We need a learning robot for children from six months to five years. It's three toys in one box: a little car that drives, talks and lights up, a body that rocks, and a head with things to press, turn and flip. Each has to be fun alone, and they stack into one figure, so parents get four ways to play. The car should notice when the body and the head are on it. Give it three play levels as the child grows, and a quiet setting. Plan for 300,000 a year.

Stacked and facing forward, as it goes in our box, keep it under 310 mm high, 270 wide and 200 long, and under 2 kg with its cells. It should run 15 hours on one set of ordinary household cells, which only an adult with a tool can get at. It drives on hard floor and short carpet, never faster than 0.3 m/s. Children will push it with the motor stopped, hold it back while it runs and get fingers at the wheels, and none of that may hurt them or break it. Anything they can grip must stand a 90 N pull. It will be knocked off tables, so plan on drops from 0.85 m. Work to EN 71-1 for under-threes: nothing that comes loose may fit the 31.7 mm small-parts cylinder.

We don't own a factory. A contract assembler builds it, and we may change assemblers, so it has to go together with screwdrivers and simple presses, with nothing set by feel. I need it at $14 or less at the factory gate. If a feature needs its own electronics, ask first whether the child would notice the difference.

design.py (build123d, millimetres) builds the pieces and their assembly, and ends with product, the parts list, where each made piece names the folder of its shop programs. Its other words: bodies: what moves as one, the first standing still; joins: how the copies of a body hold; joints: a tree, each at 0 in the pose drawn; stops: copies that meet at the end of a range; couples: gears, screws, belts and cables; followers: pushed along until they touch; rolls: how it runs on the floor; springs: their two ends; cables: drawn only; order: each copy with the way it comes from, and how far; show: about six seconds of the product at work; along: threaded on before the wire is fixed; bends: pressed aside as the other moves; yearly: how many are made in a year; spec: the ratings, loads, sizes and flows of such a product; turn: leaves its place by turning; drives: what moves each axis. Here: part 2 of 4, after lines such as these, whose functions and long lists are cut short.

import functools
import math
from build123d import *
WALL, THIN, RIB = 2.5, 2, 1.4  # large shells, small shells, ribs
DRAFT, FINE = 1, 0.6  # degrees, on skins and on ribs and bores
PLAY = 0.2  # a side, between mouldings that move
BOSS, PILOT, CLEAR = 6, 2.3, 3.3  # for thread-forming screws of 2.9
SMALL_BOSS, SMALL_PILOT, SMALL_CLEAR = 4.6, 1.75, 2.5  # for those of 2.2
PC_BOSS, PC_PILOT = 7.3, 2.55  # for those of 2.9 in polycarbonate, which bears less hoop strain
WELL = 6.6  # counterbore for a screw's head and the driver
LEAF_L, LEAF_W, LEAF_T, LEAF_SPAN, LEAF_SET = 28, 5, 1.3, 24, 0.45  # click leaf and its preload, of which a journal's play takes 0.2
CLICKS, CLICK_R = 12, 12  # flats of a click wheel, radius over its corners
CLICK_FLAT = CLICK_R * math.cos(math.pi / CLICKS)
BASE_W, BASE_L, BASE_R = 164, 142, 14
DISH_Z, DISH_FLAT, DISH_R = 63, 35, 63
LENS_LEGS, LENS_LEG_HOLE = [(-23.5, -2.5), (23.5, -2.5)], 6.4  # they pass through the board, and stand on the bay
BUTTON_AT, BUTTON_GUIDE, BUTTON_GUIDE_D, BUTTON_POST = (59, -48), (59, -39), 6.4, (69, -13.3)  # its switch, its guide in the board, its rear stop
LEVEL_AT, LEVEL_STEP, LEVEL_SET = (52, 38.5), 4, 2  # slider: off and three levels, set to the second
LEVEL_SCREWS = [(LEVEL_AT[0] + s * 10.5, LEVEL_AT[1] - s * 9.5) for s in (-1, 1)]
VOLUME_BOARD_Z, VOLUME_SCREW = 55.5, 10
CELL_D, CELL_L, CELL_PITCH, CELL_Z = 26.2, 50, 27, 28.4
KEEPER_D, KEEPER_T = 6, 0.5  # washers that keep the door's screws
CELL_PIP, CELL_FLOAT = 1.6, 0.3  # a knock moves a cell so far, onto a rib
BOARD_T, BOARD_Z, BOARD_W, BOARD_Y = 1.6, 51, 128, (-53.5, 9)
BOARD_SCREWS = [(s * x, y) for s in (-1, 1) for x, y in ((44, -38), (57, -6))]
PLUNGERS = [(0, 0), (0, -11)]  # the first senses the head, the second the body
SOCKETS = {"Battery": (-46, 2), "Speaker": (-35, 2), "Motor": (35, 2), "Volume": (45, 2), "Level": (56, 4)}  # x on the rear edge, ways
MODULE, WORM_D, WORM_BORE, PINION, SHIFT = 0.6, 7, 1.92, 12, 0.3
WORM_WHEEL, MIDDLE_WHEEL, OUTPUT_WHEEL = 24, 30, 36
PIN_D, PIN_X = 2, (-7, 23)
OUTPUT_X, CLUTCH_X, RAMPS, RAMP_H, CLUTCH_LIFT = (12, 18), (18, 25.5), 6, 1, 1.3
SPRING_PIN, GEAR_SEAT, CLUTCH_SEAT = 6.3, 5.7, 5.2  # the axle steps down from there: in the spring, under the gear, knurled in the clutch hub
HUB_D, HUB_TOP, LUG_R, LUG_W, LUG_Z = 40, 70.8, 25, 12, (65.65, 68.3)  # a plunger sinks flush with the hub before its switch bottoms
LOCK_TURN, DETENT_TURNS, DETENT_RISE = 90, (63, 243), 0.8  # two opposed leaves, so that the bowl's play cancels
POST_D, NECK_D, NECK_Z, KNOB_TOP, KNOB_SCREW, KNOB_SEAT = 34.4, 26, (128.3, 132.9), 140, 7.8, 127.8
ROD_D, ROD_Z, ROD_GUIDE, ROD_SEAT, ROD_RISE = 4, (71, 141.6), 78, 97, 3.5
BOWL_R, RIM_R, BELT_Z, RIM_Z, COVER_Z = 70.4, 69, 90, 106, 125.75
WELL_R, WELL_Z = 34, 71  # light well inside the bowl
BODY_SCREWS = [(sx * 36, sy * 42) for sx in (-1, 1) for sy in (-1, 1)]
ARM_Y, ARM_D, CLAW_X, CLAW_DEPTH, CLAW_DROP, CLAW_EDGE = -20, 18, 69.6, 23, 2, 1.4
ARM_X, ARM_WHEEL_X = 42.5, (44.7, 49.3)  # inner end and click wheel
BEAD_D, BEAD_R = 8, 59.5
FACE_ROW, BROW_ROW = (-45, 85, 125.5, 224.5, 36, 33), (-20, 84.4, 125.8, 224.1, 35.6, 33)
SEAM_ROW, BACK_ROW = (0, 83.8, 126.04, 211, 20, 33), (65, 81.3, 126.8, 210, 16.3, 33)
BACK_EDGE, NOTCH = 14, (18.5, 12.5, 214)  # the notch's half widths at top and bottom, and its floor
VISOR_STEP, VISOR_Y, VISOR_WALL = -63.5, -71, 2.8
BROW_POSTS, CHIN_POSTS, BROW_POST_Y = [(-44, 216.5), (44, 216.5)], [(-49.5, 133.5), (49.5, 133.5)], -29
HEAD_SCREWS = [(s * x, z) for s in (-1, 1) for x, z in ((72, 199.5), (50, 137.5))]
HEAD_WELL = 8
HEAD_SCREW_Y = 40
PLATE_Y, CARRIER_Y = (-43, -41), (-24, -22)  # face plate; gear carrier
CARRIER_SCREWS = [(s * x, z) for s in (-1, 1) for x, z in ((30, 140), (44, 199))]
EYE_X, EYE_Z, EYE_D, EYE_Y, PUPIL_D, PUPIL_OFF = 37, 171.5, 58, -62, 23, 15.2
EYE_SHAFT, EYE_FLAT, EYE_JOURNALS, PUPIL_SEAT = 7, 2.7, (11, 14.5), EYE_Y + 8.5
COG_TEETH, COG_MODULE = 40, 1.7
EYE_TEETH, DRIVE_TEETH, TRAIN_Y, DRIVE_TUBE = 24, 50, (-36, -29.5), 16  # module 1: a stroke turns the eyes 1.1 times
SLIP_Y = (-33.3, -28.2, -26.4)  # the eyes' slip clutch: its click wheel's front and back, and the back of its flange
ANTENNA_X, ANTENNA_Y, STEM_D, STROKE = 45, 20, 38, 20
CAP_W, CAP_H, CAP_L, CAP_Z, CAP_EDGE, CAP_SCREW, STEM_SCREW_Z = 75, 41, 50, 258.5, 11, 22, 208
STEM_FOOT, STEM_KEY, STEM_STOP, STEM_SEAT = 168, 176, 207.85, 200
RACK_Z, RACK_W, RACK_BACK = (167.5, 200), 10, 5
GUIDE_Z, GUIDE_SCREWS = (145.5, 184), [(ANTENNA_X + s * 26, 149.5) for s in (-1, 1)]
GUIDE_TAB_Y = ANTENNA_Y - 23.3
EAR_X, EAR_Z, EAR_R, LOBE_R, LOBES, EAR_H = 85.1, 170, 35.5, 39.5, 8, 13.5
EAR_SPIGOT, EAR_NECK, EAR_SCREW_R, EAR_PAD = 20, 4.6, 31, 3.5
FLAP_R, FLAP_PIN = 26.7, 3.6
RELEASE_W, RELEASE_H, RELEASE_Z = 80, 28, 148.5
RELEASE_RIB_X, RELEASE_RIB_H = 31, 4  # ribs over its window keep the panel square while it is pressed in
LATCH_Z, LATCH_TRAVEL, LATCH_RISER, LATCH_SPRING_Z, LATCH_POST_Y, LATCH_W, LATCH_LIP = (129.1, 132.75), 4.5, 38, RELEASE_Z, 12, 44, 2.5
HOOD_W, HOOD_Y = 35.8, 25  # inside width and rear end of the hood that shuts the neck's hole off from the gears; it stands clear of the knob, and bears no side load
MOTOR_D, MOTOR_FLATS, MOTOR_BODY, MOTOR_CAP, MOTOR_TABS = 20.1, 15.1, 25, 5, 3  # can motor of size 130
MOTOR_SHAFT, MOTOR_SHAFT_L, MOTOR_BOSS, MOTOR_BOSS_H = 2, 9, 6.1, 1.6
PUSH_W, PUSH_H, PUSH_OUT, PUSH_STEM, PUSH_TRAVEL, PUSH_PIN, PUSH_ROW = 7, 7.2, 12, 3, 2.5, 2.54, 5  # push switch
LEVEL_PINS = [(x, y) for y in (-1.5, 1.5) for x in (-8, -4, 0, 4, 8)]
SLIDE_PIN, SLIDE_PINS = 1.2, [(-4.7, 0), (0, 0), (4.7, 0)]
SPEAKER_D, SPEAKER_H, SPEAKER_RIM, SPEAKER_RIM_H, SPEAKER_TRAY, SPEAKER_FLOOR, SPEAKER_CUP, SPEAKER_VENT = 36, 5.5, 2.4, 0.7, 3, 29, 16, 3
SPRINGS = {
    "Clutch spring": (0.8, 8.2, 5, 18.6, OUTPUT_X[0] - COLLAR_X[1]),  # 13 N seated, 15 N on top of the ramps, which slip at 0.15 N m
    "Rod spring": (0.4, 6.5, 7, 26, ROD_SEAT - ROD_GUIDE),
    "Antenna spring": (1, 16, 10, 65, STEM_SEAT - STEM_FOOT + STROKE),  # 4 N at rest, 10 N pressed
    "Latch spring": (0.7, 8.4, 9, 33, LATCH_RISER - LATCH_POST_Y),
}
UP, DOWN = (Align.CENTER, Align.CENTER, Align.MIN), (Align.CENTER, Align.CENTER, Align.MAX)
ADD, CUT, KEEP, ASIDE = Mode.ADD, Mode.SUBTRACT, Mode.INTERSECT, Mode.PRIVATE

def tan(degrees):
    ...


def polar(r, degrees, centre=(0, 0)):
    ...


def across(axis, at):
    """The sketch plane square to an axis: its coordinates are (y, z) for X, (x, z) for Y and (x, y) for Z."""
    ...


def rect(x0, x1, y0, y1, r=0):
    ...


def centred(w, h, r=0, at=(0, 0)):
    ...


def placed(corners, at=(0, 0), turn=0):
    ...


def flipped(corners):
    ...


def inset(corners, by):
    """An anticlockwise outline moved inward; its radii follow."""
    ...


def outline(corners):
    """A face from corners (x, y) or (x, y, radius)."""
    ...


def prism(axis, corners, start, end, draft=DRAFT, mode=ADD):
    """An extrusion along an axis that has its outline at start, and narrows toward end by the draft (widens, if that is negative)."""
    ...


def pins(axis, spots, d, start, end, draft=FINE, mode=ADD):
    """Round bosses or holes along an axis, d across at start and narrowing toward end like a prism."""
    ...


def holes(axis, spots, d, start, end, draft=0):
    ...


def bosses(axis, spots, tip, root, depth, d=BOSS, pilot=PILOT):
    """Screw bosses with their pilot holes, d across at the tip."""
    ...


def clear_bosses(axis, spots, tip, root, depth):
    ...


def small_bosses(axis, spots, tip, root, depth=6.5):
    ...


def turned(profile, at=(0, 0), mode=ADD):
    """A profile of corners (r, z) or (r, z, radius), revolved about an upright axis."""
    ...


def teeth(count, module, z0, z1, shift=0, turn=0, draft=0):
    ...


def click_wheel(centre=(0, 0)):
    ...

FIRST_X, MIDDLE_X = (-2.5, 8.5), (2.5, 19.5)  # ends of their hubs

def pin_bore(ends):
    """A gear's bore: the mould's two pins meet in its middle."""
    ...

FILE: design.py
def make_first_gear():
    with BuildPart() as gear:
        teeth(WORM_WHEEL, MODULE, -1.5, 1.5)
        pins("Z", [(0, 0)], 5, FIRST_X[0], -1.5, 0)
        teeth(PINION, MODULE, 1.5, FIRST_X[1], SHIFT)
        pin_bore(FIRST_X)
    return gear.part


def make_middle_gear():
    with BuildPart() as gear:
        teeth(MIDDLE_WHEEL, MODULE, MIDDLE_X[0], MIDDLE_X[0] + 4, -SHIFT)
        holes("Z", [(0, 0)], 13, MIDDLE_X[0] + 2, MIDDLE_X[0] + 4, -DRAFT)
        pins("Z", [(0, 0)], 9, MIDDLE_X[0] + 2, OUTPUT_X[0] - RAMP_H - 0.7)
        teeth(PINION, MODULE, OUTPUT_X[0] - RAMP_H - 0.7, MIDDLE_X[1] - 0.8, SHIFT, draft=FINE)
        pins("Z", [(0, 0)], 5, MIDDLE_X[1] - 0.8, MIDDLE_X[1], 0)
        pin_bore(MIDDLE_X)
    return gear.part


def ramps(gap, mode):
    """The clutch's teeth, with flanks of 45 degrees."""
    z = CLUTCH_X[0]
    tooth = prism("X", [(-1.4 - gap, z), (1.4 + gap, z), (0.4 + gap, z + RAMP_H), (-0.4 - gap, z + RAMP_H)], 5 - 10 * gap, 8 + 10 * gap, 0, ASIDE)
    add([tooth.rotate(Axis.Z, 360 * k / RAMPS) for k in range(RAMPS)], mode=mode)


def make_output_gear():
    """Loose on the axle: the spring presses its ramps into the clutch hub."""
    with BuildPart() as gear:
        teeth(OUTPUT_WHEEL, MODULE, *OUTPUT_X, -SHIFT)
        turned([(4.6, OUTPUT_X[0]), (8.3, OUTPUT_X[0]), (8.2, OUTPUT_X[1] - THIN), (4.7, OUTPUT_X[1] - THIN)], mode=CUT)
        ramps(0, ADD)
        holes("Z", [(0, 0)], GEAR_SEAT + 0.2, *OUTPUT_X)
    return gear.part


def make_clutch_hub():
    """It passes freely along the axle, and is pressed on its diamond knurl as far as the step."""
    (z0, z1), bore = CLUTCH_X, CLUTCH_SEAT / 2 - 0.04
    with BuildPart() as hub:
        turned([(GEAR_SEAT / 2 + 0.4, z0), (9, z0), (9, z0 + 2.8), (4.9, z0 + 2.8, 0.5), (4.8, z1), (bore, z1), (bore, z0 + 0.5), (bore + 0.12, z0 + 0.3), (GEAR_SEAT / 2 + 0.2, z0 + 0.3)])
        ramps(0.03, CUT)
    return hub.part


# ---------------------------------------------------------------- Body

LEAF_BED = CLICK_FLAT - LEAF_SET + LEAF_T  # from a click wheel's axis to the ledges of its leaf
LIP_R = RIM_R - 3.1  # inside of the cover's lip
KNOB_SCREWS = [polar(KNOB_SCREW, 30 + 120 * k) for k in range(3)]  # one is under the latch's catch
DETENT = LUG_R - DETENT_RISE  # the waist's leaves stand in the lugs' way


def bowl_profile(wall=0):
    return [(DISH_FLAT + 1, DISH_Z + wall, 60 - wall), (BOWL_R - 0.4 - 1.3 * wall, 75.5 + 0.65 * wall, 17 - wall)]


def make_bowl():
    hole, floor = HUB_D / 2 + 0.4, DISH_Z + WALL
    ledge, top = RIM_Z - LEAF_BED, RIM_Z - THIN
    with BuildPart() as inside:
        pins("Z", BODY_SCREWS, WELL + 3.4, top, DISH_Z, -FINE)
        turned([(WELL_R - 1.9, DISH_Z), (WELL_R - 0.3, DISH_Z), (WELL_R - 0.4, WELL_Z), (WELL_R - 1.8, WELL_Z)])  # the light well stands on it
        for turn in (0, 180):  # stops of the bayonet, locked and open
            prism("Z", placed(rect(-LUG_W / 2 - 2, -LUG_W / 2, hole, LUG_R + 3), turn=turn), DISH_Z, LUG_Z[1], 0)
            prism("Z", placed(rect(hole, LUG_R + 3, -LUG_W / 2 - 2.3, -LUG_W / 2 - 0.3), turn=turn), DISH_Z, LUG_Z[1], 0)
        for turn in DETENT_TURNS:  # slotted holders of the waist's leaves; the light well shuts them in
            for s in (-1, 1):
                prism("Z", placed(centred(LEAF_T + 3, 3.6, 0, (DETENT + LEAF_T / 2, s * (LEAF_SPAN / 2 + 1.8))), turn=turn), WELL_Z - 0.3, DISH_Z, -FINE)
            back = DETENT + LEAF_T + DETENT_RISE + 0.5  # a finger can bow a leaf only as far as this wall
            prism("Z", placed([(back, -8), (back + RIB, -8), (back + RIB, -RIB / 2), (WELL_R - 1, -RIB / 2), (WELL_R - 1, RIB / 2), (back + RIB, RIB / 2), (back + RIB, 8), (back, 8)], turn=turn), WELL_Z - 0.3, DISH_Z, -FINE)
            prism("Z", placed(centred(LEAF_T + PLAY, LEAF_L + 2 * PLAY, 0, (DETENT + (LEAF_T - PLAY) / 2, 0)), turn=turn), floor + 0.1, WELL_Z, -FINE, CUT)
        for s in (-1, 1):  # a box for each arm: two bearings, with the leaf's ledges between them
            x, width = s * sum(ARM_WHEEL_X) / 2, LEAF_W + 0.3
            prism("Z", centred(width + 3.4, LEAF_L + 3.8, 0, (x, ARM_Y)), top, DISH_Z, -FINE)
            prism("Z", centred(width, LEAF_L + 2 * PLAY, 0, (x, ARM_Y)), ledge, RIM_Z, -FINE, CUT)
            prism("Z", centred(width, LEAF_SPAN, 0, (x, ARM_Y)), ledge, DISH_Z, FINE, CUT)
    with BuildPart() as room:
        turned([(0, floor), *bowl_profile(WALL), (RIM_R - 1.9, RIM_Z), (0, RIM_Z)])
        add(inside.part, mode=CUT)
    with BuildPart() as bowl:
        turned([(hole + 0.6, DISH_Z), *bowl_profile(), (BOWL_R, BELT_Z), (RIM_R, RIM_Z), (hole, RIM_Z), (hole, DISH_Z + 0.6)])
        add(room.part, mode=CUT)
        prism("Z", centred(2 * LUG_R + 0.6, LUG_W + 0.6), DISH_Z, LUG_Z[1] + 1, 0, CUT)  # the lugs enter here
        for s in (-1, 1):
            holes("X", [(ARM_Y, RIM_Z)], ARM_D + 2 * PLAY, s * (ARM_X - 1), s * BOWL_R)
        holes("Z", BODY_SCREWS, WELL, top - THIN, DISH_Z, -FINE)
        holes("Z", BODY_SCREWS, CLEAR, top - THIN, top)
    return bowl.part


def shoulder(side, gap=0):
    """The outline of the housing round an arm's journal."""
    box = rect(ARM_X - 1 - gap, BOWL_R + 5, ARM_Y - CLICK_R - 1 - gap, ARM_Y + CLICK_R + 1 + gap, 3 + gap)
    return box if side > 0 else flipped(box)


def make_bead_floor():
    """The beads roll on its brim; its well leads the light up, closes the bowl's hole, and guides the sensing rod over its whole rise."""
    under, top, bore = RIM_Z - THIN, COVER_Z - 4, ROD_D / 2 + PLAY
    with BuildPart() as floor:
        turned([(bore + 1, WELL_Z), (WELL_R, WELL_Z, 0.5), (WELL_R + 0.6, under), (LIP_R - 0.25, under), (LIP_R - 0.2, RIM_Z), (WELL_R + 0.8, RIM_Z), (WELL_R + 0.55, top), (WELL_R - 1.05, top),
                (WELL_R - 1.9, WELL_Z + THIN, 0.5), (bore + 1.7, WELL_Z + THIN), (bore + 1.6, ROD_GUIDE), (bore + 0.06, ROD_GUIDE), (bore, WELL_Z + THIN)])
        for s in (-1, 1):
            prism("Z", shoulder(s), under, RIM_Z, 0, CUT)
        holes("Z", BODY_SCREWS, CLEAR, under, RIM_Z)
    return floor.part


@functools.cache
def cover_form(wall=0):
    """Its top is nearly flat far out, so that the head can't nod on it."""
    post = POST_D / 2 - wall
    with BuildPart() as form:
        turned([(0, RIM_Z), (RIM_R - 0.4 - 1.1 * wall, RIM_Z), (61 - 0.7 * wall, COVER_Z - 2.2 - wall, 10 - wall), (44, COVER_Z - 0.3 - wall), (22, COVER_Z - wall), (post, COVER_Z - wall),
                (post - 0.1, NECK_Z[0] - wall), (0, NECK_Z[0] - wall)])
    return form.part


def make_body_cover():
    with BuildPart() as inside:
        pins("Z", BODY_SCREWS, PC_BOSS, RIM_Z, COVER_Z, -FINE)
        for s in (-1, 1):  # the housing keeps the beads from the arm, and its rib is the upper bearing
            prism("Z", shoulder(s, RIB), RIM_Z, COVER_Z, -FINE)
            prism("Z", shoulder(s), RIM_Z, COVER_Z, FINE, CUT)
            prism("Z", centred(RIB + 0.2, 2 * CLICK_R + 3, 0, (s * (ARM_WHEEL_X[1] + 1.2), ARM_Y)), RIM_Z, COVER_Z, -FINE)
    with BuildPart() as lip:  # centres it in the bowl, and takes a pull on an arm
        turned([(LIP_R, RIM_Z - THIN), (LIP_R + 0.95, RIM_Z - THIN), (LIP_R + 1.1, RIM_Z), (LIP_R + 1.3, RIM_Z), (LIP_R + 0.6, RIM_Z + THIN), (LIP_R - 0.07, RIM_Z + THIN)])
        for s in (-1, 1):
            prism("Z", shoulder(s), RIM_Z - THIN, RIM_Z + THIN, FINE, CUT)
    with BuildPart() as cover:
        add(cover_form())
        add(cover_form(THIN) - inside.part, mode=CUT)
        add(lip.part)
        for s in (-1, 1):
            holes("X", [(ARM_Y, RIM_Z)], ARM_D + 2 * PLAY, s * (ARM_X + 1), s * BOWL_R)
        holes("Z", BODY_SCREWS, PC_PILOT, RIM_Z, RIM_Z + 15, FINE)
        holes("Z", [(0, 0)], NECK_D, KNOB_SEAT, NECK_Z[0], -10)  # seat of the knob
        holes("Z", [(0, 0)], ROD_D + 2 * PLAY, COVER_Z, NECK_Z[0])
        holes("Z", KNOB_SCREWS, CLEAR, COVER_Z, NECK_Z[0])
    return cover.part


def make_neck_knob():
    """Its neck stands in the cover's seat. The head's latch catches under its rim, and its cone pushes the latch aside."""
    r, neck, z, bore, top = POST_D / 2, NECK_D / 2, NECK_Z[1], ROD_D / 2 + PLAY, KNOB_TOP - THIN
    with BuildPart() as knob:
        turned([(bore, KNOB_TOP), (r - 5, KNOB_TOP, 2), (r, z + 1.5), (r, z), (r - 2.6, z), (r - 2.65, z + 1.4), (neck + 0.05, z + 2.6), (neck - 0.1, KNOB_SEAT), (neck - 1.9, KNOB_SEAT), (neck - 2.1, top, 1), (bore, top)])
        clear_bosses("Z", KNOB_SCREWS, KNOB_SEAT, KNOB_TOP - 1, top - KNOB_SEAT)
    return knob.part


def make_sensing_rod():
    """The head presses it down on the middle plunger."""
    r, stop = ROD_D / 2, NECK_Z[0] - THIN - ROD_RISE
    with BuildPart() as rod:
        turned([(0, ROD_Z[0]), (r, ROD_Z[0], 0.5), (r, ROD_SEAT), (4, ROD_SEAT), (4, ROD_SEAT + 2), (r, ROD_SEAT + 2), (r, stop - 2), (4, stop - 2), (4, stop), (r, stop), (r, ROD_Z[1], 1.2), (0, ROD_Z[1])])
    return rod.part


# A claw's outline in x and z, from its heel, and the hollows of its jaws
CLAW = [(29.2, 4.2, 1.7), (29.2, 20.5, 14.5), (0, 20.5, 14.5), (0, -10.5, 12), (19, -10.5, 9), (25.6, -2.4, 1.7), (20, -2.2, 2), (17, -4.4, 3.5), (11.5, -3.5, 3), (11.5, 7, 4.5), (18, 7, 4), (21, 4.2, 2)]
UPPER_JAW = [(27, 6.5, 0.5), (27, 18.3, 11), (2.2, 18.3, 12), (2.2, 5.3, 0.5), (9.3, 5.3, 0.5), (10.5, 9.1, 3), (18.8, 9.1, 5), (21.8, 6.5, 1)]
LOWER_JAW = [(4.4, -5, 0.5), (7.5, -8.8, 4), (17.8, -8.8, 3), (20, -6.1, 0.5), (16, -6.1, 3), (11, -5, 3)]
HEEL = (CLAW_X, -CLAW_DROP)
KNUCKLE, KNUCKLE_D = (CLAW_X + 5.8, -CLAW_DROP), 10.4


def make_left_claw():
    """About its shoulder's axis, which is x. It is hollow from behind."""
    front, back = -CLAW_DEPTH / 2, CLAW_DEPTH / 2
    with BuildPart() as claw:
        prism("Y", placed(CLAW, HEEL), 0, front)
        prism("Y", placed(CLAW, HEEL), 0, back)
        ends = claw.edges().group_by(Axis.Y)
        fillet(ends[0] + ends[-1], CLAW_EDGE)
        pins("Y", [KNUCKLE], KNUCKLE_D, front + THIN, front - 2, 5)
        fillet(claw.edges().group_by(Axis.Y)[0], 1)
        pins("X", [(0, 0)], ARM_D, ARM_X, KNUCKLE[0] - 0.5, 0)
        with BuildPart():
            prism("X", click_wheel(), *ARM_WHEEL_X, 0)
            add(Compound([prism("Y", rect(*ARM_WHEEL_X, -ARM_D, ARM_D), 0, s * ARM_D, DRAFT, ASIDE) for s in (-1, 1)]), mode=KEEP)
        for jaw in (UPPER_JAW, LOWER_JAW):
            prism("Y", placed(jaw, HEEL), back, front + THIN, FINE, CUT)
        holes("Y", [KNUCKLE], KNUCKLE_D - 3.6, back, front, FINE)
        holes("X", [(0, 0)], ARM_D - 3.4, ARM_X, CLAW_X - 0.1, FINE)
    return claw.part


def make_right_claw():
    with BuildPart() as claw:
        mirror(make_left_claw(), Plane.YZ)
    return claw.part


def make_click_leaf():
    with BuildPart() as leaf:
        prism("Z", centred(LEAF_W, LEAF_L, 0.5), 0, LEAF_T, 0)
    return leaf.part


def make_bead():
    with BuildPart() as bead:
        Sphere(BEAD_D / 2)
    return bead.part


# ---------------------------------------------------------------- Head

NECK_HOLE = POST_D + 0.6
LATCH_BED = rect(-LATCH_W / 2 - 1, LATCH_W / 2 + 1, LATCH_Z[0] - 4, LATCH_Z[0] - 0.02)  # carries the latch under its catch
RELEASE = centred(RELEASE_W, RELEASE_H, 8, (0, RELEASE_Z))
EYES, PUPIL = [(-EYE_X, EYE_Z), (EYE_X, EYE_Z)], [(-PUPIL_OFF, 0)]
PUPIL_SCREW, PUPIL_BACK = [(4 - PUPIL_OFF, 0)], PUPIL_SEAT + 1.5


def head_section(row, wall=0):
    y, half, z0, z1, upper, lower = row
    return across("Y", y) * outline(inset([(-half, z0, lower), (half, z0, lower), (half, z1, upper), (-half, z1, upper)], wall))


def between(a, b, t):
    return tuple(u + (v - u) * t for u, v in zip(a, b))


def goggle(by=0, wall=0):
    """The face's outline with its notch. The visor draws in by so much, most at the sides; a wall is even all round."""
    _, half, z0, z1, upper, lower = FACE_ROW
    half, z0, top = half - 1.08 * by, z0 + 0.62 * by, 0.9 * by
    notch = [(NOTCH[0] + 0.55 * top, z1 - top, 6), (NOTCH[1] + 0.55 * top, NOTCH[2] - top, 8)]
    right = [(half, z0, lower - 0.6 * by), (half, z1 - top, upper - 0.5 * by), *notch]
    return inset(right + flipped(right), wall)


def notch(wall=0):
    """The groove between the brows; it widens toward the back."""
    slope = (FACE_ROW[3] - NOTCH[2]) / (NOTCH[0] - NOTCH[1])
    right = [(NOTCH[1], NOTCH[2], 8), (NOTCH[0] - 0.3 / slope, FACE_ROW[3] - 0.3, 6), (NOTCH[0] + 6, FACE_ROW[3] + 0.5), (NOTCH[0] + 6, FACE_ROW[3] + 9)]
    return prism("Y", inset(right + flipped(right), -wall), FACE_ROW[0], 0, -FINE, ASIDE)


@functools.cache
def frame_form(wall=0):
    """The front shell's outside, or with a wall its room: the brows fall to the height of the back shell."""
    rows = []
    for k in range(7):
        t = k / 6
        row, eased = between(BROW_ROW, SEAM_ROW, t), between(BROW_ROW, SEAM_ROW, 0.05 * t + 0.95 * t * t * (3 - 2 * t))
        rows.append(head_section((*row[:3], eased[3] - 1.3 * wall * t * (1 - t), eased[4], row[5]), wall))
    with BuildPart() as form:
        loft([head_section(FACE_ROW, wall), rows[0]], ruled=True)
        loft(rows)
        add(notch(wall), mode=CUT)
    return form.part


@functools.cache
def back_form(wall=0):
    with BuildPart() as form:
        loft([head_section(SEAM_ROW, wall), head_section(between(BACK_ROW, SEAM_ROW, wall / BACK_ROW[0]), wall)], ruled=True)
        fillet(form.faces().sort_by(Axis.Y)[-1].edges(), BACK_EDGE - wall)
    return form.part


def top_tongue(gap=0):
    """The front shell reaches back to the antenna's middle, so that the seam parts its hole."""
    return prism("Z", inset([(1, -2), (73, -2), (71.5, ANTENNA_Y), (2.5, ANTENNA_Y)], -gap), SEAM_ROW[3] - 8, SEAM_ROW[3] + 1, 0, ASIDE)


def seam_openings():
    """The holes that the seam parts: antenna, neck and ears; the right ear is keyed."""
    holes("Z", [(ANTENNA_X, ANTENNA_Y)], STEM_D + 3 * PLAY, SEAM_ROW[3] - 5, FACE_ROW[3])
    holes("Z", [(0, 0)], NECK_HOLE, COVER_Z - 1, LATCH_Z[0] + 1)
    for s in (-1, 1):
        holes("X", [(0, EAR_Z)], EAR_SPIGOT + 2 * PLAY, s * (EAR_X - 6), s * EAR_X)
    prism("X", centred(EAR_SPIGOT + 4.4, 2.6, 0, (0, EAR_Z)), 6 - EAR_X, -EAR_X, 0, CUT)


def latch_rails(tip, root, lip=0):
    """The latch slides on the head's floor between these ribs; at its nose their lips hold it down."""
    x, foot, under = LATCH_W / 2 + 0.5, LATCH_Z[0] - 4, LATCH_Z[1] + 0.35
    top = [(x + RIB, under + RIB), (x - lip, under + RIB), (x - lip, under)] if lip else [(x + RIB, under)]
    rail = [(x, foot), (x + RIB, foot), *top, (x, under)]
    for corners in (rail, flipped(rail)):
        prism("Y", corners, tip, root, -FINE)


def make_head_front():
    with BuildPart() as inside:
        pins("Y", BROW_POSTS, HEAD_WELL + 3.6, BROW_POST_Y, 0, -FINE)
        for x, z in BROW_POSTS:
            prism("Y", rect(x - 4, x + 4, z, FACE_ROW[3]), BROW_POST_Y, 0, -FINE)
        prism("Z", centred(BASE_W, 30), EYE_Z, SEAM_ROW[3] - WALL, 0, CUT)
        latch_rails(CARRIER_Y[1] + 1, 0, LATCH_LIP)
        prism("Y", LATCH_BED, 0, CARRIER_Y[1] + 1, FINE)
    with BuildPart() as lip:
        loft([head_section(SEAM_ROW, WALL / 2 + 0.1), head_section((2, *SEAM_ROW[1:]), WALL / 2 + 0.15)], ruled=True)
        loft([head_section(SEAM_ROW, WALL), head_section((2, *SEAM_ROW[1:]), WALL + 0.1)], ruled=True, mode=CUT)
        add(top_tongue(), mode=CUT)
    with BuildPart() as front:
        add(frame_form())
        add(frame_form(WALL) - inside.part, mode=CUT)
        add(lip.part)
        add((back_form() - back_form(WALL)) & top_tongue())
        prism("Y", goggle(0, 1.1), FACE_ROW[0], PLATE_Y[1], FINE, CUT)  # seat of the face plate
        holes("Y", BROW_POSTS, HEAD_WELL, BROW_POST_Y + WALL, 0, -FINE)
        holes("Y", BROW_POSTS, CLEAR, BROW_POST_Y, BROW_POST_Y + WALL)
        seam_openings()
    return front.part

def make_head_back():
    rear = BACK_ROW[0]
    with BuildPart() as inside:
        pins("Y", HEAD_SCREWS, HEAD_WELL + 3.6, HEAD_SCREW_Y, rear, -FINE)
        latch_rails(3, rear)
        for x in (-RELEASE_RIB_X, RELEASE_RIB_X):
            prism("Y", rect(x - RIB / 2, x + RIB / 2, RELEASE_Z, RELEASE_Z + RELEASE_H / 2 + RELEASE_RIB_H), rear - WALL - LATCH_TRAVEL, rear, -FINE)
        for x, z in HEAD_SCREWS:  # each boss is joined to its corner
            turn = math.copysign(50, x) if z < EYE_Z else math.copysign(140, x)
            prism("Y", placed(rect(-4.5, 4.5, -14, 0), (x, z), turn) if z > EYE_Z else rect(x - RIB / 2, x + RIB / 2, z - 14, z), HEAD_SCREW_Y, rear, -FINE)
    with BuildPart() as back:
        add(back_form())
        add(back_form(WALL) - inside.part, mode=CUT)
        loft([head_section(SEAM_ROW, WALL / 2 - 0.1), head_section((2.3, *SEAM_ROW[1:]), WALL / 2)], ruled=True, mode=CUT)
        add(top_tongue(0.1), mode=CUT)
        seam_openings()
        holes("Y", HEAD_SCREWS, HEAD_WELL, HEAD_SCREW_Y + WALL, rear, -FINE)
        holes("Y", HEAD_SCREWS, CLEAR, HEAD_SCREW_Y, HEAD_SCREW_Y + WALL)
        prism("Y", inset(RELEASE, -0.35), rear - 8, rear + 1, FINE, CUT)
        for x in (-55, 55):  # a dimple, and a bridge for the tie that holds the toy in its box
            holes("Y", [(x, 175)], 5, rear, rear - 0.8, 40)
            for s in (-1, 1):
                scoop = placed([(-3.8, 1.2), (3.8, 1.2), (2, 13, 2.3), (-2, 13, 2.3)], (x, 156.5), 90 - 90 * s)
                prism("Y", scoop, rear, rear - 1.2, 25, CUT)
                prism("Y", centred(5, 3, 0.5, (x, 156.5 + s * 3.4)), rear, rear - WALL, 0, CUT)
    return back.part


@functools.cache
def visor_form(wall=0):
    """Two rounded tiers: the shoulder, and the window that stands on it."""
    def tier(y, depth, by, width):
        return [across("Y", y - (depth - wall) * math.sin(a)) * outline(goggle(by + (width - wall * 0.15) * (1 - math.cos(a)), wall * (1 - 0.9 * (1 - math.cos(a)))))
                for a in (math.radians(6 + 16 * k) for k in range(6))]
    with BuildPart() as form:
        shoulder_, window = tier(FACE_ROW[0] - 2, FACE_ROW[0] - 2 - VISOR_STEP, 0.1, 11), tier(VISOR_STEP - 2, VISOR_STEP - 2 - VISOR_Y, 12.3, 7)
        loft([across("Y", FACE_ROW[0]) * outline(goggle(0, wall)), shoulder_[0]], ruled=True)
        loft(shoulder_)
        loft([across("Y", VISOR_STEP + 3) * outline(goggle(11.9, wall)), window[0]], ruled=True)
        loft(window)
    return form.part


def make_visor():
    with BuildPart() as posts:
        pins("Y", BROW_POSTS, PC_BOSS, BROW_POST_Y, VISOR_Y, -FINE)
        pins("Y", CHIN_POSTS, PC_BOSS, PLATE_Y[0], VISOR_Y, -FINE)
        add(visor_form(1), mode=KEEP)
        pins("Y", BROW_POSTS, PC_BOSS, BROW_POST_Y, FACE_ROW[0], -FINE)
        pins("Y", CHIN_POSTS, PC_BOSS, PLATE_Y[0], FACE_ROW[0], -FINE)
    with BuildPart() as lip:  # enters the front shell and clamps the face plate
        prism("Y", goggle(0, 1.2), FACE_ROW[0] - 0.5, PLATE_Y[0], FINE)
        prism("Y", goggle(0, VISOR_WALL), FACE_ROW[0] - 0.5, PLATE_Y[0], 0, CUT)
    with BuildPart() as visor:
        add(visor_form())
        add(visor_form(VISOR_WALL), mode=CUT)
        add([posts.part, lip.part])
        holes("Y", BROW_POSTS, PC_PILOT, BROW_POST_Y, BROW_POST_Y - 28, FINE)
        holes("Y", CHIN_POSTS, PC_PILOT, PLATE_Y[0], PLATE_Y[0] - 17, FINE)
    return visor.part


def make_face_plate():
    back = PLATE_Y[1]
    with BuildPart() as plate:
        prism("Y", goggle(0, 1.3), *PLATE_Y, FINE)
        pins("Y", EYES, EYE_JOURNALS[0] + 4, back, TRAIN_Y[0] - PLAY)  # bearings of the eyes
        holes("Y", EYES, EYE_JOURNALS[0] + 0.3, TRAIN_Y[0], PLATE_Y[0], FINE)
        pins("Y", [(0, EYE_Z)], DRIVE_TUBE - 4.3, back, TRAIN_Y[1])  # the drive gear turns on it
        holes("Y", [(0, EYE_Z)], DRIVE_TUBE - 7.5, TRAIN_Y[1], back, FINE)
        for turn in (0, 90):  # and runs against these ribs
            for s in (-1, 1):
                prism("Y", placed(centred(3, RIB, 0, (s * 6.5, 0)), (0, EYE_Z), turn), back, TRAIN_Y[0] + 0.5 - PLAY, FINE)
        bosses("Y", CARRIER_SCREWS, CARRIER_Y[0], back, CARRIER_Y[0] - back)
        holes("Y", BROW_POSTS, PC_BOSS + 0.8, *PLATE_Y)
        holes("Y", CHIN_POSTS, CLEAR, *PLATE_Y)
    return plate.part


def hood():
    """The section of the neck's hood over the knob's axis; its walls stand just over the latch."""
    x, foot, roof = HOOD_W / 2, LATCH_Z[1] + 0.4, ROD_Z[1]
    right = [(x, roof, 2), (x, foot), (x + 1.6, foot), (x + 1.6, roof + 1.6, 3.6)]
    return right + flipped(right)


def make_gear_carrier():
    """Holds the eye train, the antenna's guide and the dial's leaf."""
    front, back = CARRIER_Y
    tray, bed = EAR_X - EAR_NECK - 7, -LEAF_BED
    with BuildPart() as carrier:
        prism("Y", [(-79.5, LATCH_Z[0], 30), (79.5, LATCH_Z[0], 30), (79.5, 207, 13), (-79.5, 207, 13)], front, back, 0)
        prism("Y", rect(-6 - PLAY, 6 + PLAY, LATCH_Z[0] - 1, LATCH_Z[1] + PLAY), front, back, 0, CUT)  # guides the latch's nose
        pins("Y", HEAD_SCREWS, 7.4, HEAD_SCREW_Y, back, -DRAFT)
        (upper_x, upper_z), (lower_x, lower_z) = HEAD_SCREWS[2:]
        prism("Y", centred(2 * upper_x, RIB, 0, (0, upper_z + 3.6)), back + 12, back, -FINE)  # a beam joins the upper posts
        for s in (-1, 1):  # and ribs brace all four toward the middle
            prism("Y", centred(RIB, 14, 0, (s * upper_x, upper_z - 9)), back + 12, back, -FINE)
            prism("Y", centred(RIB, 20, 0, (s * lower_x, lower_z + 12)), back + 12, back, -FINE)
            prism("Y", centred(13, RIB, 0, (s * (lower_x - 9), lower_z)), back + 12, back, -FINE)
        holes("Y", HEAD_SCREWS, 6, front, HEAD_SCREW_Y - 10, DRAFT)
        holes("Y", HEAD_SCREWS, PILOT, HEAD_SCREW_Y, HEAD_SCREW_Y - 10, FINE)
        pins("Y", EYES, EYE_JOURNALS[1] + 5.4, front, TRAIN_Y[1] + PLAY)
        pins("Y", [(0, EYE_Z)], DRIVE_TUBE + 4, front, SLIP_Y[2] + PLAY)
        holes("Y", EYES, EYE_JOURNALS[1] + 0.3, TRAIN_Y[1], back, FINE)
        pins("Y", [(0, EYE_Z)], DRIVE_TUBE + 4, back, ANTENNA_Y - RACK_W - 3)
        keeper = ANTENNA_X + RACK_X + RACK_BACK + 0.3  # a blade on the sleeve reaches behind the rack and keeps it in mesh
        prism("Y", rect(DRIVE_TUBE / 2 + 1, keeper + 6, EYE_Z - 0.8, EYE_Z + 0.8), ANTENNA_Y - RACK_W - 3, back, -FINE)
        prism("Y", rect(keeper, keeper + 5.9, EYE_Z - 0.7, EYE_Z + 0.7), ANTENNA_Y - WALL - 1.5, ANTENNA_Y - RACK_W - 3, -FINE)
        holes("Y", [(0, EYE_Z)], DRIVE_TUBE + 0.3, TRAIN_Y[1], ANTENNA_Y - RACK_W - 3, FINE)
        prism("Y", inset(hood(), back * tan(FINE)), back, HOOD_Y, FINE)  # its roof presses the sensing rod
        spot = [(0, LATCH_SPRING_Z)]  # carries the latch's spring
        pins("Y", spot, 9.8, back, LATCH_POST_Y, FINE)
        prism("Y", rect(-2.2, 2.2, ROD_Z[1] + 0.5, LATCH_SPRING_Z), back, LATCH_POST_Y, FINE)
        pins("Y", spot, 6.6, LATCH_POST_Y, LATCH_POST_Y + 4, 3)
        holes("Y", spot, 6.6, front, LATCH_POST_Y - THIN, FINE)
        holes("Y", spot, 3, LATCH_POST_Y - THIN, LATCH_POST_Y + 2.5, FINE)
        prism("Y", centred(LEAF_W + 3.2, LEAF_L + 3.4, 0, (tray, EAR_Z)), bed + 3, back, -FINE)
        prism("Y", centred(LEAF_W + 0.3, LEAF_L + 2 * PLAY, 0, (tray, EAR_Z)), bed, bed + 3, 0, CUT)
        prism("Y", centred(LEAF_W + 0.3, LEAF_SPAN, 0, (tray, EAR_Z)), bed, back, FINE, CUT)
        prism("Y", centred(LEAF_W + 6, LEAF_SPAN - 4, 0, (tray, EAR_Z)), bed, bed + 3, 0, CUT)
        bosses("Y", GUIDE_SCREWS, GUIDE_TAB_Y, back, GUIDE_TAB_Y - back)
        holes("Y", CARRIER_SCREWS, CLEAR, front, back)
    return carrier.part


# The eye train is built along z, which points to the back of the head: z is the head's y

def keyed(front, gap, mode):
    """An eye's shaft with its flat, from its tip forward."""
    r = EYE_SHAFT / 2
    return prism("Z", inset([(-r, -r, r - 0.1), (EYE_FLAT, -r, 1), (EYE_FLAT, r, 1), (-r, r, r - 0.1)], -gap), TRAIN_Y[0], front, -FINE, mode)


def eye_dome(down=0):
    r = EYE_D / 2
    return [(0, EYE_Y + down), (r / 2, EYE_Y + down, 80), (r - 0.2 - down, EYE_Y + 3 + down, 4.5 - down), (r - down, EYE_Y + 13), (0, EYE_Y + 13)]


def make_eye():
    shoulder_ = PLATE_Y[0] - 2.6
    with BuildPart() as room:
        turned(eye_dome(THIN))
        pins("Z", PUPIL, PUPIL_D + 3.2, PUPIL_BACK, EYE_Y, -FINE, CUT)  # socket of the pupil
    with BuildPart() as eye:
        turned(eye_dome())
        add(room.part, mode=CUT)
        keyed(EYE_Y + 1, 0, ADD)
        for k in range(3):  # the shaft's shoulder
            prism("Z", placed(rect(2.5, 8, -RIB / 2, RIB / 2), turn=90 * k - 90), shoulder_, EYE_Y + 1, -FINE)
        holes("Z", PUPIL, PUPIL_D, PUPIL_SEAT, EYE_Y, -FINE)
        holes("Z", PUPIL_SCREW, SMALL_CLEAR, PUPIL_SEAT, PUPIL_BACK)
        holes("Z", [(0, 0)], PILOT, TRAIN_Y[0], EYE_Y + THIN, FINE)
    return eye.part


def make_pupil():
    """A cap in the eye's socket, a little under the dome; its screw stands off its middle, and so keys it."""
    with BuildPart() as room:
        pins("Z", PUPIL, PUPIL_D - 3, PUPIL_SEAT, EYE_Y)
        turned(eye_dome(THIN), mode=KEEP)
    with BuildPart() as pupil:
        pins("Z", PUPIL, PUPIL_D - PLAY, PUPIL_SEAT, EYE_Y)
        turned([(r, z + 0.4, *k) for r, z, *k in eye_dome()], mode=KEEP)
        add(room.part, mode=CUT)
        small_bosses("Z", PUPIL_SCREW, PUPIL_SEAT, EYE_Y + 1.5, 6)
    return pupil.part


def make_eye_cog():
    with BuildPart() as cog:
        teeth(COG_TEETH, COG_MODULE, PLATE_Y[0] - 2.5, PLATE_Y[0] - 0.5)
        keyed(PLATE_Y[0] - 3, 0.05, CUT)
    return cog.part


def make_eye_pinion():
    nose = PLATE_Y[0] - 0.5
    with BuildPart() as pinion:
        teeth(EYE_TEETH, 1, *TRAIN_Y, turn=180 / EYE_TEETH, draft=FINE)
        turned([(7.6, TRAIN_Y[0]), (9.3, TRAIN_Y[0]), (9.2, TRAIN_Y[1] - THIN), (7.7, TRAIN_Y[1] - THIN)], mode=CUT)
        pins("Z", [(0, 0)], EYE_JOURNALS[0], TRAIN_Y[0], nose)
        pins("Z", [(0, 0)], EYE_JOURNALS[1], TRAIN_Y[1], CARRIER_Y[1])
        keyed(nose, 0.05, CUT)
        holes("Z", [(0, 0)], EYE_JOURNALS[1] - 3, CARRIER_Y[1], TRAIN_Y[0] + THIN, FINE)
        holes("Z", [(0, 0)], CLEAR, TRAIN_Y[0], TRAIN_Y[0] + THIN)
    return pinion.part


def make_drive_gear():
    """It turns both eyes. Two leaves in its slots grip the rack pinion's flats, and click over them above 0.08 N m, when the antenna is slapped or meets a stop."""
    z0, z1, web = TRAIN_Y[0] + 0.5, TRAIN_Y[1] - 0.5, SLIP_Y[0] - PLAY
    hub, rim = DRIVE_TUBE / 2, DRIVE_TEETH / 2 - 3.2
    with BuildPart() as room:
        turned([(hub + 0.05, web), (rim, web), (rim + 0.1, TRAIN_Y[1]), (hub, TRAIN_Y[1])])
    with BuildPart() as holders:
        for turn in (0, 180):
            for s in (-1, 1):
                prism("Z", placed(centred(LEAF_T + 3.6, 3.6, 0, (LEAF_BED - LEAF_T / 2, s * (LEAF_SPAN / 2 + 1.8))), turn=turn), SLIP_Y[1] - PLAY, web, -FINE)
            prism("Z", placed(rect(LEAF_BED - LEAF_T - PLAY, LEAF_BED, -LEAF_L / 2 - PLAY, LEAF_L / 2 + PLAY), turn=turn), web, SLIP_Y[1], -FINE, CUT)
    with BuildPart() as gear:
        teeth(DRIVE_TEETH, 1, z0, z1)
        add(room.part, mode=CUT)
        add(holders.part)
        holes("Z", [(0, 0)], DRIVE_TUBE - 4, z0, z1, FINE)
    return gear.part


def make_rack_pinion():
    """The rack turns its teeth, and its click wheel turns the drive gear."""
    (front, back, flange), end = SLIP_Y, ANTENNA_Y - RACK_W - 0.5
    with BuildPart() as pinion:
        prism("Z", click_wheel(), back, front, FINE)
        pins("Z", [(0, 0)], 2 * LEAF_BED + 2, back, flange, 0)
        pins("Z", [(0, 0)], DRIVE_TUBE, flange, end)
        teeth(PINION, 1, end, end + RACK_W + 1, SHIFT, draft=FINE)
        holes("Z", [(0, 0)], 2 * CLICK_FLAT - 4, front, back, DRAFT)
        holes("Z", [(0, 0)], DRIVE_TUBE - 4, back, end - THIN, FINE)
        holes("Z", [(0, 0)], 6.4, end - THIN, end + RACK_W + 1, FINE)
    return pinion.part


# The antenna's halves meet at y = 0, and its axis is z

CAP = centred(CAP_W, CAP_H, CAP_H / 2, (0, CAP_Z))
CAP_SCREWS, STEM_SCREW = [(-CAP_SCREW, CAP_Z), (CAP_SCREW, CAP_Z)], [(0, STEM_SCREW_Z)]
RACK_X = PINION / 2 + SHIFT - ANTENNA_X  # its pitch line


def antenna_half(way):
    """The half toward -y (way -1) or +y."""
    r, foot, depth = STEM_D / 2, CAP_Z - CAP_H / 2, way * CAP_L / 2
    with BuildPart() as stem:
        seat, collar = SPRINGS["Antenna spring"][1] / 2 + 0.4, STEM_SEAT - 6
        turned([(r - THIN, STEM_FOOT), (r - 0.6, STEM_FOOT + 0.1), (r, STEM_FOOT + 0.6), (r, STEM_STOP - 2.5), (r + 2, STEM_STOP - 2.3), (r + 2, STEM_STOP - 0.15), (r, STEM_STOP), (r, foot + 1.5), (r - THIN, foot + 1.5)])
        split(bisect_by=Plane.XZ, keep=Keep.TOP if way < 0 else Keep.BOTTOM)
        for z in (STEM_SEAT + 0.8, collar):  # the spring's seat and its collar
            add(prism("Y", centred(STEM_D, 1.6, 0, (0, z)), 0, way * r, -FINE, ASIDE) & Solid.make_cylinder(r - 1, CAP_Z))
        holes("Z", [(0, 0)], 2 * seat, collar - 2, collar + 2)
    with BuildPart() as room:
        prism("Y", inset(CAP, THIN), 0, depth - way * THIN, 1.5)
        fillet(room.faces().sort_by(Axis.Y)[-(way > 0)].edges(), CAP_EDGE - THIN)
    with BuildPart() as half:
        prism("Y", CAP, 0, depth, 1.5)
        fillet(half.faces().sort_by(Axis.Y)[-(way > 0)].edges(), CAP_EDGE)
        add(stem.part)
        add(room.part, mode=CUT)
        holes("Z", [(0, 0)], STEM_D - 2 * THIN, foot - 1, foot + 4)
    return half.part


def make_antenna_front():
    flank = lambda depth: math.pi / 4 - 0.05 + depth * tan(20)
    rack = [(RACK_X + RACK_BACK, RACK_Z[0]), (RACK_X + RACK_BACK, RACK_Z[1]), (RACK_X + 1.25, RACK_Z[1])]
    for k in range(8, -2, -1):
        z = EYE_Z + (k + 0.5) * math.pi
        rack += [(RACK_X + depth, z + s * flank(depth)) for depth, s in ((1.25, 1), (-0.9, 1), (-0.9, -1), (1.25, -1))]
    with BuildPart() as front:
        add(antenna_half(-1))
        bosses("Y", CAP_SCREWS, 1, THIN / 2 - CAP_L / 2, CAP_L / 2 - THIN)
        bosses("Y", STEM_SCREW, 1, THIN / 2 - STEM_D / 2, STEM_D / 2 - THIN)
        holes("Y", [(17, CAP_Z)], 19, -CAP_L / 2, 0.5 - CAP_L / 2, 30)  # seat of the badge
        prism("Y", [*rack, (RACK_X + 1.25, RACK_Z[0])], 0, -RACK_W, FINE)
        prism("Y", [(RACK_X + 2, RACK_Z[1] - 14), (1 - STEM_D / 2, STEM_KEY), (1 - STEM_D / 2, RACK_Z[1]), (RACK_X + 2, RACK_Z[1])], 0, -WALL, 0)  # the rack's arm
    return front.part


def make_antenna_back():
    with BuildPart() as back:
        add(antenna_half(1))
        pins("Y", CAP_SCREWS, WELL + 3.6, 0, CAP_L / 2 - THIN / 2, -FINE)
        pins("Y", STEM_SCREW, WELL + 3.6, 0, STEM_D / 2 - THIN / 2, -FINE)
        holes("Y", CAP_SCREWS + STEM_SCREW, BOSS + 0.2, 0, 1)  # locate the front half's bosses
        holes("Y", CAP_SCREWS + STEM_SCREW, CLEAR, 1, 1 + WALL)
        holes("Y", CAP_SCREWS, WELL + 0.6, 1 + WALL, CAP_L / 2, -DRAFT)
        holes("Y", CAP_SCREWS, WELL + 1, CAP_L / 2 - 1, CAP_L / 2, -40)  # flared mouths
        holes("Y", STEM_SCREW, WELL, 1 + WALL, CAP_L / 2, -DRAFT)
    return back.part


def make_stem_guide():
    """A cup that guides the stem, stops it and carries its spring."""
    r, floor, waist = STEM_D / 2 + PLAY, STEM_FOOT - STROKE, GUIDE_SCREWS[0][1] + 4
    post, tab = SPRINGS["Antenna spring"][1] / 2 - 1.3, GUIDE_TAB_Y - ANTENNA_Y
    with BuildPart() as guide:
        turned([(0, floor + 16), (post - 2.3, floor + 16), (post - 2, GUIDE_Z[0]), (r + 2.2, GUIDE_Z[0]), (r + 2.5, waist), (r + 2.15, GUIDE_Z[1]), (r + 0.9, GUIDE_Z[1]), (r + 0.37, GUIDE_Z[1] - 0.6),
                (r, floor), (post, floor), (post - 0.3, floor + 18, 1), (0, floor + 18)])
        prism("Z", rect(-30.5, 30.5, tab, tab + THIN + 0.2), waist, GUIDE_Z[0], FINE)
        x, z = HEAD_SCREWS[-1]  # a foot that stands on the carrier's post
        prism("Z", centred(10, RIB + 0.2, 0, (x - ANTENNA_X, 12)), z + 3.9, GUIDE_Z[0], -FINE)
        for x, z in GUIDE_SCREWS:
            x -= ANTENNA_X
            prism("Y", [(x - CLEAR / 2 - 0.1, GUIDE_Z[0] - 1), (x + CLEAR / 2 + 0.1, GUIDE_Z[0] - 1), (x + CLEAR / 2, z + CLEAR / 2, 1.6), (x - CLEAR / 2, z + CLEAR / 2, 1.6)], tab - 1, tab + 3, 0, CUT)
        prism("Z", rect(-r - 4, 2 - r, -WALL - PLAY, PLAY), STEM_KEY - 0.5 - STROKE, GUIDE_Z[1], -FINE, CUT)  # the rack's arm runs in it, and keys the stem all the way
    return guide.part


# Each ear stands on its back, with its axis along z and the head's top toward +y

EAR_SCREWS = [polar(EAR_SCREW_R, a) for a in (45, 135, 270)]
FLAP_Z, EAR_SEAT = EAR_H + 1, EAR_PAD - 1.6


def ear_ring(floor_r):
    """A ring with eight lobes, hollow from behind out to the label's rim."""
    with BuildPart() as lobes:
        turned([(EAR_R - 3, 0), (LOBE_R, 0), (LOBE_R - 0.3, EAR_H - 3.2, 3.2), (EAR_R - 3, EAR_H - 2.9)])
        add(Compound([prism("Z", placed(rect(EAR_R - 8, LOBE_R + 0.8, -8.5, 8.5, 4), turn=360 * k / LOBES), 0, EAR_H, 3, ASIDE) for k in range(LOBES)]), mode=KEEP)
    with BuildPart() as ring:
        turned([(0, 0), (EAR_R, 0), (EAR_R - 0.3, EAR_H - 1.2, 2), (floor_r + 1.5, EAR_H), (0, EAR_H)])
        add(lobes.part)
        turned([(0, 0), (EAR_R - THIN + 0.4, 0), (EAR_R - THIN + 0.4, THIN), (EAR_R - THIN, THIN), (EAR_R - THIN - 0.2, EAR_H - 3.2, 0.8), (floor_r + 1.5, EAR_H - THIN), (0, EAR_H - THIN)], mode=CUT)
        for k in range(LOBES):  # each lobe is cored
            prism("Z", placed(rect(EAR_R - 3, LOBE_R - 2.3, -6.3, 6.3), turn=360 * k / LOBES), 0, EAR_H - 5.5, DRAFT, CUT)
        small_bosses("Z", EAR_SCREWS, EAR_PAD, EAR_H - 2, EAR_H - 3.2 - EAR_PAD)
    return ring.part


def make_dial():
    r, floor = 24.5, EAR_H - 1.5
    with BuildPart() as dial:
        add(ear_ring(r))
        turned([(0, floor - THIN), (r + 1.5, floor - THIN), (r + 2.5, EAR_H - 1), (0, EAR_H - 1)])
        holes("Z", [(0, 0)], 2 * r, floor, EAR_H, -10)  # seat of the label
        turned([(0, floor), (7.2, floor), (6.8, floor + 13, 2), (0, floor + 13)])
        holes("Z", [polar(8, 45 + 90 * k) for k in range(4)], 3.6, floor, floor + 13, -DRAFT)  # flutes of the knob
        holes("Z", [(0, 0)], 9, floor - THIN, floor + 11, DRAFT)
    return dial.part


def make_flap_ear():
    r = FLAP_R + 0.8
    with BuildPart() as ear:
        add(ear_ring(r))
        turned([(r - 1, EAR_H - 4), (r + 1.5, EAR_H - 4), (r + 1.6, EAR_H - 1), (r - 1, EAR_H - 1)])
        holes("Z", [(0, 0)], 2 * r, 0, EAR_H, -FINE)
        for s in (-1, 1):  # lugs, with slots from behind for the flap's pins
            lug = [(-5.7, EAR_H - 1.5), (5.7, EAR_H - 1.5), (5.4, FLAP_Z + 5.5, 5.2), (-5.4, FLAP_Z + 5.5, 5.2)]
            add(prism("X", lug, s * (r + 0.2), s * (r + 6), 0, ASIDE) & prism("Z", centred(5.4, 20, 0, (s * (r + 3.1), 0)), EAR_H - 2, EAR_H + 8, DRAFT, ASIDE))
            slot = FLAP_PIN / 2 + 0.15
            prism("X", [(-slot - 0.15, 0), (slot + 0.15, 0), (slot, FLAP_Z + slot, slot - 0.05), (-slot, FLAP_Z + slot, slot - 0.05)], s * (r - 1), s * (r + 3.3), 0, CUT)
    return ear.part


def ear_plate(flap):
    """Closes an ear's back."""
    floor = EAR_H - 4
    with BuildPart() as plate:
        pins("Z", [(0, 0)], 2 * (EAR_R - THIN + 0.25), 0, THIN, 0)
        pins("Z", [(0, 0)], 2 * FLAP_R + 1, floor, THIN, -FINE)
        holes("Z", [(0, 0)], 2 * FLAP_R - 3, 0, floor - THIN, DRAFT)
        if flap:
            for s in (-1, 1):  # fingers that close the slots of the lugs
                prism("Z", centred(3.6, FLAP_PIN - 0.2, 0, (s * (FLAP_R + 2.1), 0)), FLAP_Z - FLAP_PIN / 2 - 0.1, 1, -FINE)
                prism("Z", centred(3, 2.3, 0, (s * (EAR_SPIGOT / 2 + 0.4), 0)), -EAR_NECK + 0.6, floor - 1, -FINE)  # keys
        pins("Z", [(0, 0)], EAR_SPIGOT, -EAR_NECK, floor - 1, -FINE)
        holes("Z", [(0, 0)], EAR_SPIGOT - 4, -EAR_NECK, floor - THIN, FINE)
        bosses("Z", [(0, 0)], -EAR_NECK, floor - 1, floor - THIN + EAR_NECK)
        for s in (-1, 1):  # notches for the hub's dogs
            prism("Z", centred(4, 4, 0, (0, s * (EAR_SPIGOT / 2 - 1))), -EAR_NECK, 2.2 - EAR_NECK, 0, CUT)
        pins("Z", EAR_SCREWS, 7.4, 0, EAR_PAD)  # the screws' heads lie sunk in these pads
        holes("Z", EAR_SCREWS, 4.8, 0, EAR_SEAT)
        holes("Z", EAR_SCREWS, SMALL_CLEAR, EAR_SEAT, EAR_PAD)
    return plate.part


def make_dial_plate():
    return ear_plate(False)


def make_flap_plate():
    return ear_plate(True)


def make_ear_hub():
    """Holds an ear from inside the head."""
    face = -EAR_NECK
    with BuildPart() as hub:
        pins("Z", [(0, 0)], 32, face, face - THIN, 0)
        prism("Z", click_wheel(), face - THIN, face - 10, FINE)
        holes("Z", [(0, 0)], 2 * CLICK_FLAT - 4, face - 10, face - THIN, DRAFT)
        for s in (-1, 1):
            prism("Z", centred(3.8, 1.6, 0, (0, s * (EAR_SPIGOT / 2 - 1.1))), face, face + 2, 0)
        holes("Z", [(0, 0)], CLEAR, face, face - THIN)
    return hub.part


def make_flap():
    """About its pins, which lie along x."""
    with BuildPart() as flap:
        with BuildSketch(across("Z", -1)):
            Circle(FLAP_R)
            split(bisect_by=Plane.XZ)
            add(outline([(-6, -LOBE_R - 2, 5.9), (6, -LOBE_R - 2, 5.9), (6, -20), (-6, -20)]))  # finger tab
        extrude(amount=2)
        pins("X", [(0, 0)], 4, -FLAP_R, FLAP_R, 0)
        pins("X", [(0, 0)], FLAP_PIN, -FLAP_R - 3.7, FLAP_R + 3.7, 0)
        for k in range(3):  # grip on the tab
            prism("Z", centred(7 - k, 1.2, 0.5, (0, -33.5 - 2.4 * k)), 1, 1.4, 20)
        with BuildPart(mode=CUT):  # seats of the labels
            for z in (-1, 0.7):
                pins("Z", [(0, 0)], 2 * FLAP_R - 4, z, z + 0.3, 0)
            split(bisect_by=Plane.XZ.offset(3.5))
    return flap.part


def make_release_panel():
    face, back = BACK_ROW[0] + 0.5, BACK_ROW[0] - WALL
    with BuildPart() as panel:
        prism("Y", RELEASE, back - 6, face)
        fillet(panel.faces().sort_by(Axis.Y)[-1].edges(), 1.5)
        top = RELEASE_Z + RELEASE_H / 2
        prism("Y", rect(-28, 28, top - 1, top + 2.5, 1), back - 6, back - 4, 0)
        for x in (-20, 20):  # they stop on the shell
            prism("Y", rect(x - RIB / 2, x + RIB / 2, top - 1, top + 2.4), back - 4, back)
        prism("Y", inset(RELEASE, THIN), back - 6, face - THIN, DRAFT, CUT)
        prism("Y", [(0, RELEASE_Z - 9, 0.6), (11.5, RELEASE_Z - 1, 0.6), (-11.5, RELEASE_Z - 1, 0.6)], face, face - 0.4, 30, CUT)  # arrow
        bosses("Y", [(0, LATCH_SPRING_Z)], LATCH_RISER + WALL, face - 1, 21)
    return panel.part


def make_neck_latch():
    """Its eye catches under the neck knob until the panel pushes it forward."""
    nose, eye, z0, z1 = CARRIER_Y[1] + LATCH_TRAVEL, NECK_HOLE / 2 + 0.6, *LATCH_Z
    right = [(6, CARRIER_Y[0] - 2, 1), (6, nose), (LATCH_W / 2, nose, 3), (LATCH_W / 2, 24, 6), (9, LATCH_RISER + WALL)]
    with BuildPart() as latch:
        prism("Z", right + flipped(right), z0, z1, FINE)
        turned([(0, z0), (eye + 1, z0), (eye, z0 + 1), (eye + 0.04, z1), (0, z1)], (0, LATCH_TRAVEL), CUT)
        top = LATCH_SPRING_Z + 5.5
        prism("Z", rect(-7, 7, LATCH_RISER - 0.2, LATCH_RISER + WALL + 0.2), z0, top, FINE)
        slot = [(-CLEAR / 2, LATCH_SPRING_Z - CLEAR / 2, 1.6), (CLEAR / 2, LATCH_SPRING_Z - CLEAR / 2, 1.6), (CLEAR / 2 + 0.1, top + 1), (-CLEAR / 2 - 0.1, top + 1)]
        prism("Y", slot, LATCH_RISER - 1, LATCH_RISER + WALL + 1, 0, CUT)
        shutter, wide = LATCH_TRAVEL + eye + 0.1, HOOD_W / 2 - 0.05  # it closes the back of the carrier's hood
        add(prism("Z", rect(-wide, wide, shutter, shutter + 1.6), z1, ROD_Z[1] - 0.3, FINE, ASIDE) & prism("Y", rect(-wide - 0.1, wide + 0.1, z0, ROD_Z[1] - 0.2, 2.4), 0, LATCH_RISER, 0, ASIDE))
        for x in (-6, 6):  # gussets
            add(prism("Z", rect(x - RIB / 2, x + RIB / 2, shutter + 0.5, LATCH_RISER + 1), z0, top, FINE, ASIDE) & prism("X", [(shutter, z0), (LATCH_RISER + 1, z0), (LATCH_RISER + 1, z1 + 12), (shutter, z1 + 2)], -9, 9, 0, ASIDE))
    return latch.part


# ---------------------------------------------------------------- Boards, springs and bought parts

SWITCHES = [(-BUTTON_AT[0], BUTTON_AT[1]), BUTTON_AT, *PLUNGERS]
GUIDE_HOLES = [(-BUTTON_GUIDE[0], BUTTON_GUIDE[1]), BUTTON_GUIDE]
SWITCH_PINS = [(x * PUSH_PIN, y * PUSH_ROW / 2) for y in (-1, 1) for x in (-1, 0, 1)]
SOCKET_DEPTH, SOCKET_PITCH = 6.25, 2  # JST PH, side entry: from the pins to the mouth
MAIN_SOCKETS = {name: (x, BOARD_Y[1] - SOCKET_DEPTH, 0, ways) for name, (x, ways) in SOCKETS.items()}  # x, y, turn from facing +y, ways
MAIN_OUTLINE = rect(-BOARD_W / 2, BOARD_W / 2, *BOARD_Y, 3)
LEVEL_OUTLINE, LEVEL_WIRES = centred(29, 30, 2), [(11.5, 1.2 + 2.4 * k) for k in range(4)]
LEVEL_HOLES = [(x - LEVEL_AT[0], z - LEVEL_AT[1]) for x, z in LEVEL_SCREWS]
VOLUME_OUTLINE, VOLUME_WIRES, VOLUME_HOLES = centred(17, 27, 4), [(-5.5, -6), (5.5, -6)], [(0, -VOLUME_SCREW), (0, VOLUME_SCREW)]
SPEAKER_TAGS = [(s * SPEAKER_CUP * 0.1, -(SPEAKER_FLOOR + SPEAKER_CUP) / 4) for s in (-1, 1)]


def socket_pins(ways):
    return [((k - (ways - 1) / 2) * SOCKET_PITCH, 0) for k in range(ways)]


def board(corners, drills):
    with BuildPart() as laminate:
        with BuildSketch():
            add(outline(corners))
            for d, spots in drills:
                with Locations(*spots):
                    Circle(d / 2, mode=CUT)
        extrude(amount=BOARD_T)
    return laminate.part


def make_main_board():
    return board(MAIN_OUTLINE, [(3.2, BOARD_SCREWS), (BUTTON_GUIDE_D, GUIDE_HOLES), (LENS_LEG_HOLE, LENS_LEGS), (0.9, [p for at in SWITCHES for p in placed(SWITCH_PINS, at)]),
                                (0.75, [p for x, y, turn, ways in MAIN_SOCKETS.values() for p in placed(socket_pins(ways), (x, y), turn)])])


def make_level_board():
    return board(LEVEL_OUTLINE, [(SMALL_CLEAR, LEVEL_HOLES), (1, placed(LEVEL_PINS, turn=90) + LEVEL_WIRES)])


def make_volume_board():
    return board(VOLUME_OUTLINE, [(SMALL_CLEAR, VOLUME_HOLES), (1.6, SLIDE_PINS), (1, VOLUME_WIRES)])


def spring(name):
    wire, outer, _, _, fitted = SPRINGS[name]
    with BuildPart() as coil:
        Cylinder(outer / 2, fitted, align=UP)
        Cylinder(outer / 2 - wire, fitted, align=UP, mode=CUT)
    return coil.part


def make_clutch_spring():
    return spring("Clutch spring")


def make_rod_spring():
    return spring("Rod spring")


def make_antenna_spring():
    return spring("Antenna spring")


def make_latch_spring():
    return spring("Latch spring")


def make_screw(d, length, head, height, point=True):
    """A pan head with a cross recess."""
    tip = [(0, -length), (0.1 * d, -length), (d / 2, 0.8 * d - length)] if point else [(0, -length), (d / 2 - 0.3, -length), (d / 2, 0.3 - length)]
    with BuildPart() as screw:
        turned([*tip, (d / 2, 0), (head / 2, 0), (head / 2, height, height / 2), (0, height)])
        for turn in (0, 90):
            prism("Z", placed(centred(0.55 * head, 0.13 * head), turn=turn), height, height / 2, 5, CUT)
    return screw.part


def make_insert():
    with BuildPart() as insert:
        turned([(1.5, 0), (1.5, -4), (2, -4), (2, 0)])
    return insert.part


def make_keeper():
    with BuildPart() as washer:
        turned([(1.46, 0), (KEEPER_D / 2, 0), (KEEPER_D / 2, KEEPER_T), (1.46, KEEPER_T)])
    return washer.part


def make_pin():
    with BuildPart() as pin:
        Cylinder(PIN_D / 2, PIN_X[1] - PIN_X[0], align=UP)
        chamfer(pin.edges().filter_by(GeomType.CIRCLE), 0.2)
    return pin.part


def make_cell():
    """IEC LR14, with its plus pip toward +z."""
    with BuildPart() as cell:
        turned([(0, -CELL_L / 2), (CELL_D / 2, -CELL_L / 2, 0.8), (CELL_D / 2, CELL_L / 2 - CELL_PIP, 0.8), (3.7, CELL_L / 2 - CELL_PIP), (3.7, CELL_L / 2, 0.3), (0, CELL_L / 2)])
    return cell.part


def make_motor():
    with BuildPart() as motor:
        for less, z0, z1 in ((0, 0, MOTOR_CAP - MOTOR_BODY), (1, MOTOR_CAP - MOTOR_BODY, -MOTOR_BODY)):  # can and end cap
            with BuildSketch(across("Z", z0)):
                Circle((MOTOR_D - less) / 2)
                Rectangle(MOTOR_D + 1, MOTOR_FLATS - less, mode=KEEP)
            extrude(amount=z1 - z0)
        fillet(motor.faces().sort_by(Axis.Z)[-1].edges(), 0.9)
        pins("Z", [(0, 0)], MOTOR_BOSS, -MOTOR_BODY - MOTOR_TABS / 2, MOTOR_BOSS_H, 0)
        holes("Z", [(0, 0)], MOTOR_SHAFT + 0.04, -MOTOR_BOSS_H - 1, MOTOR_BOSS_H)
        for s in (-1, 1):  # terminals
            prism("Z", centred(0.4, 2, 0, (s * MOTOR_D / 3, 0)), -MOTOR_BODY, -MOTOR_BODY - MOTOR_TABS, 0)
    return motor.part
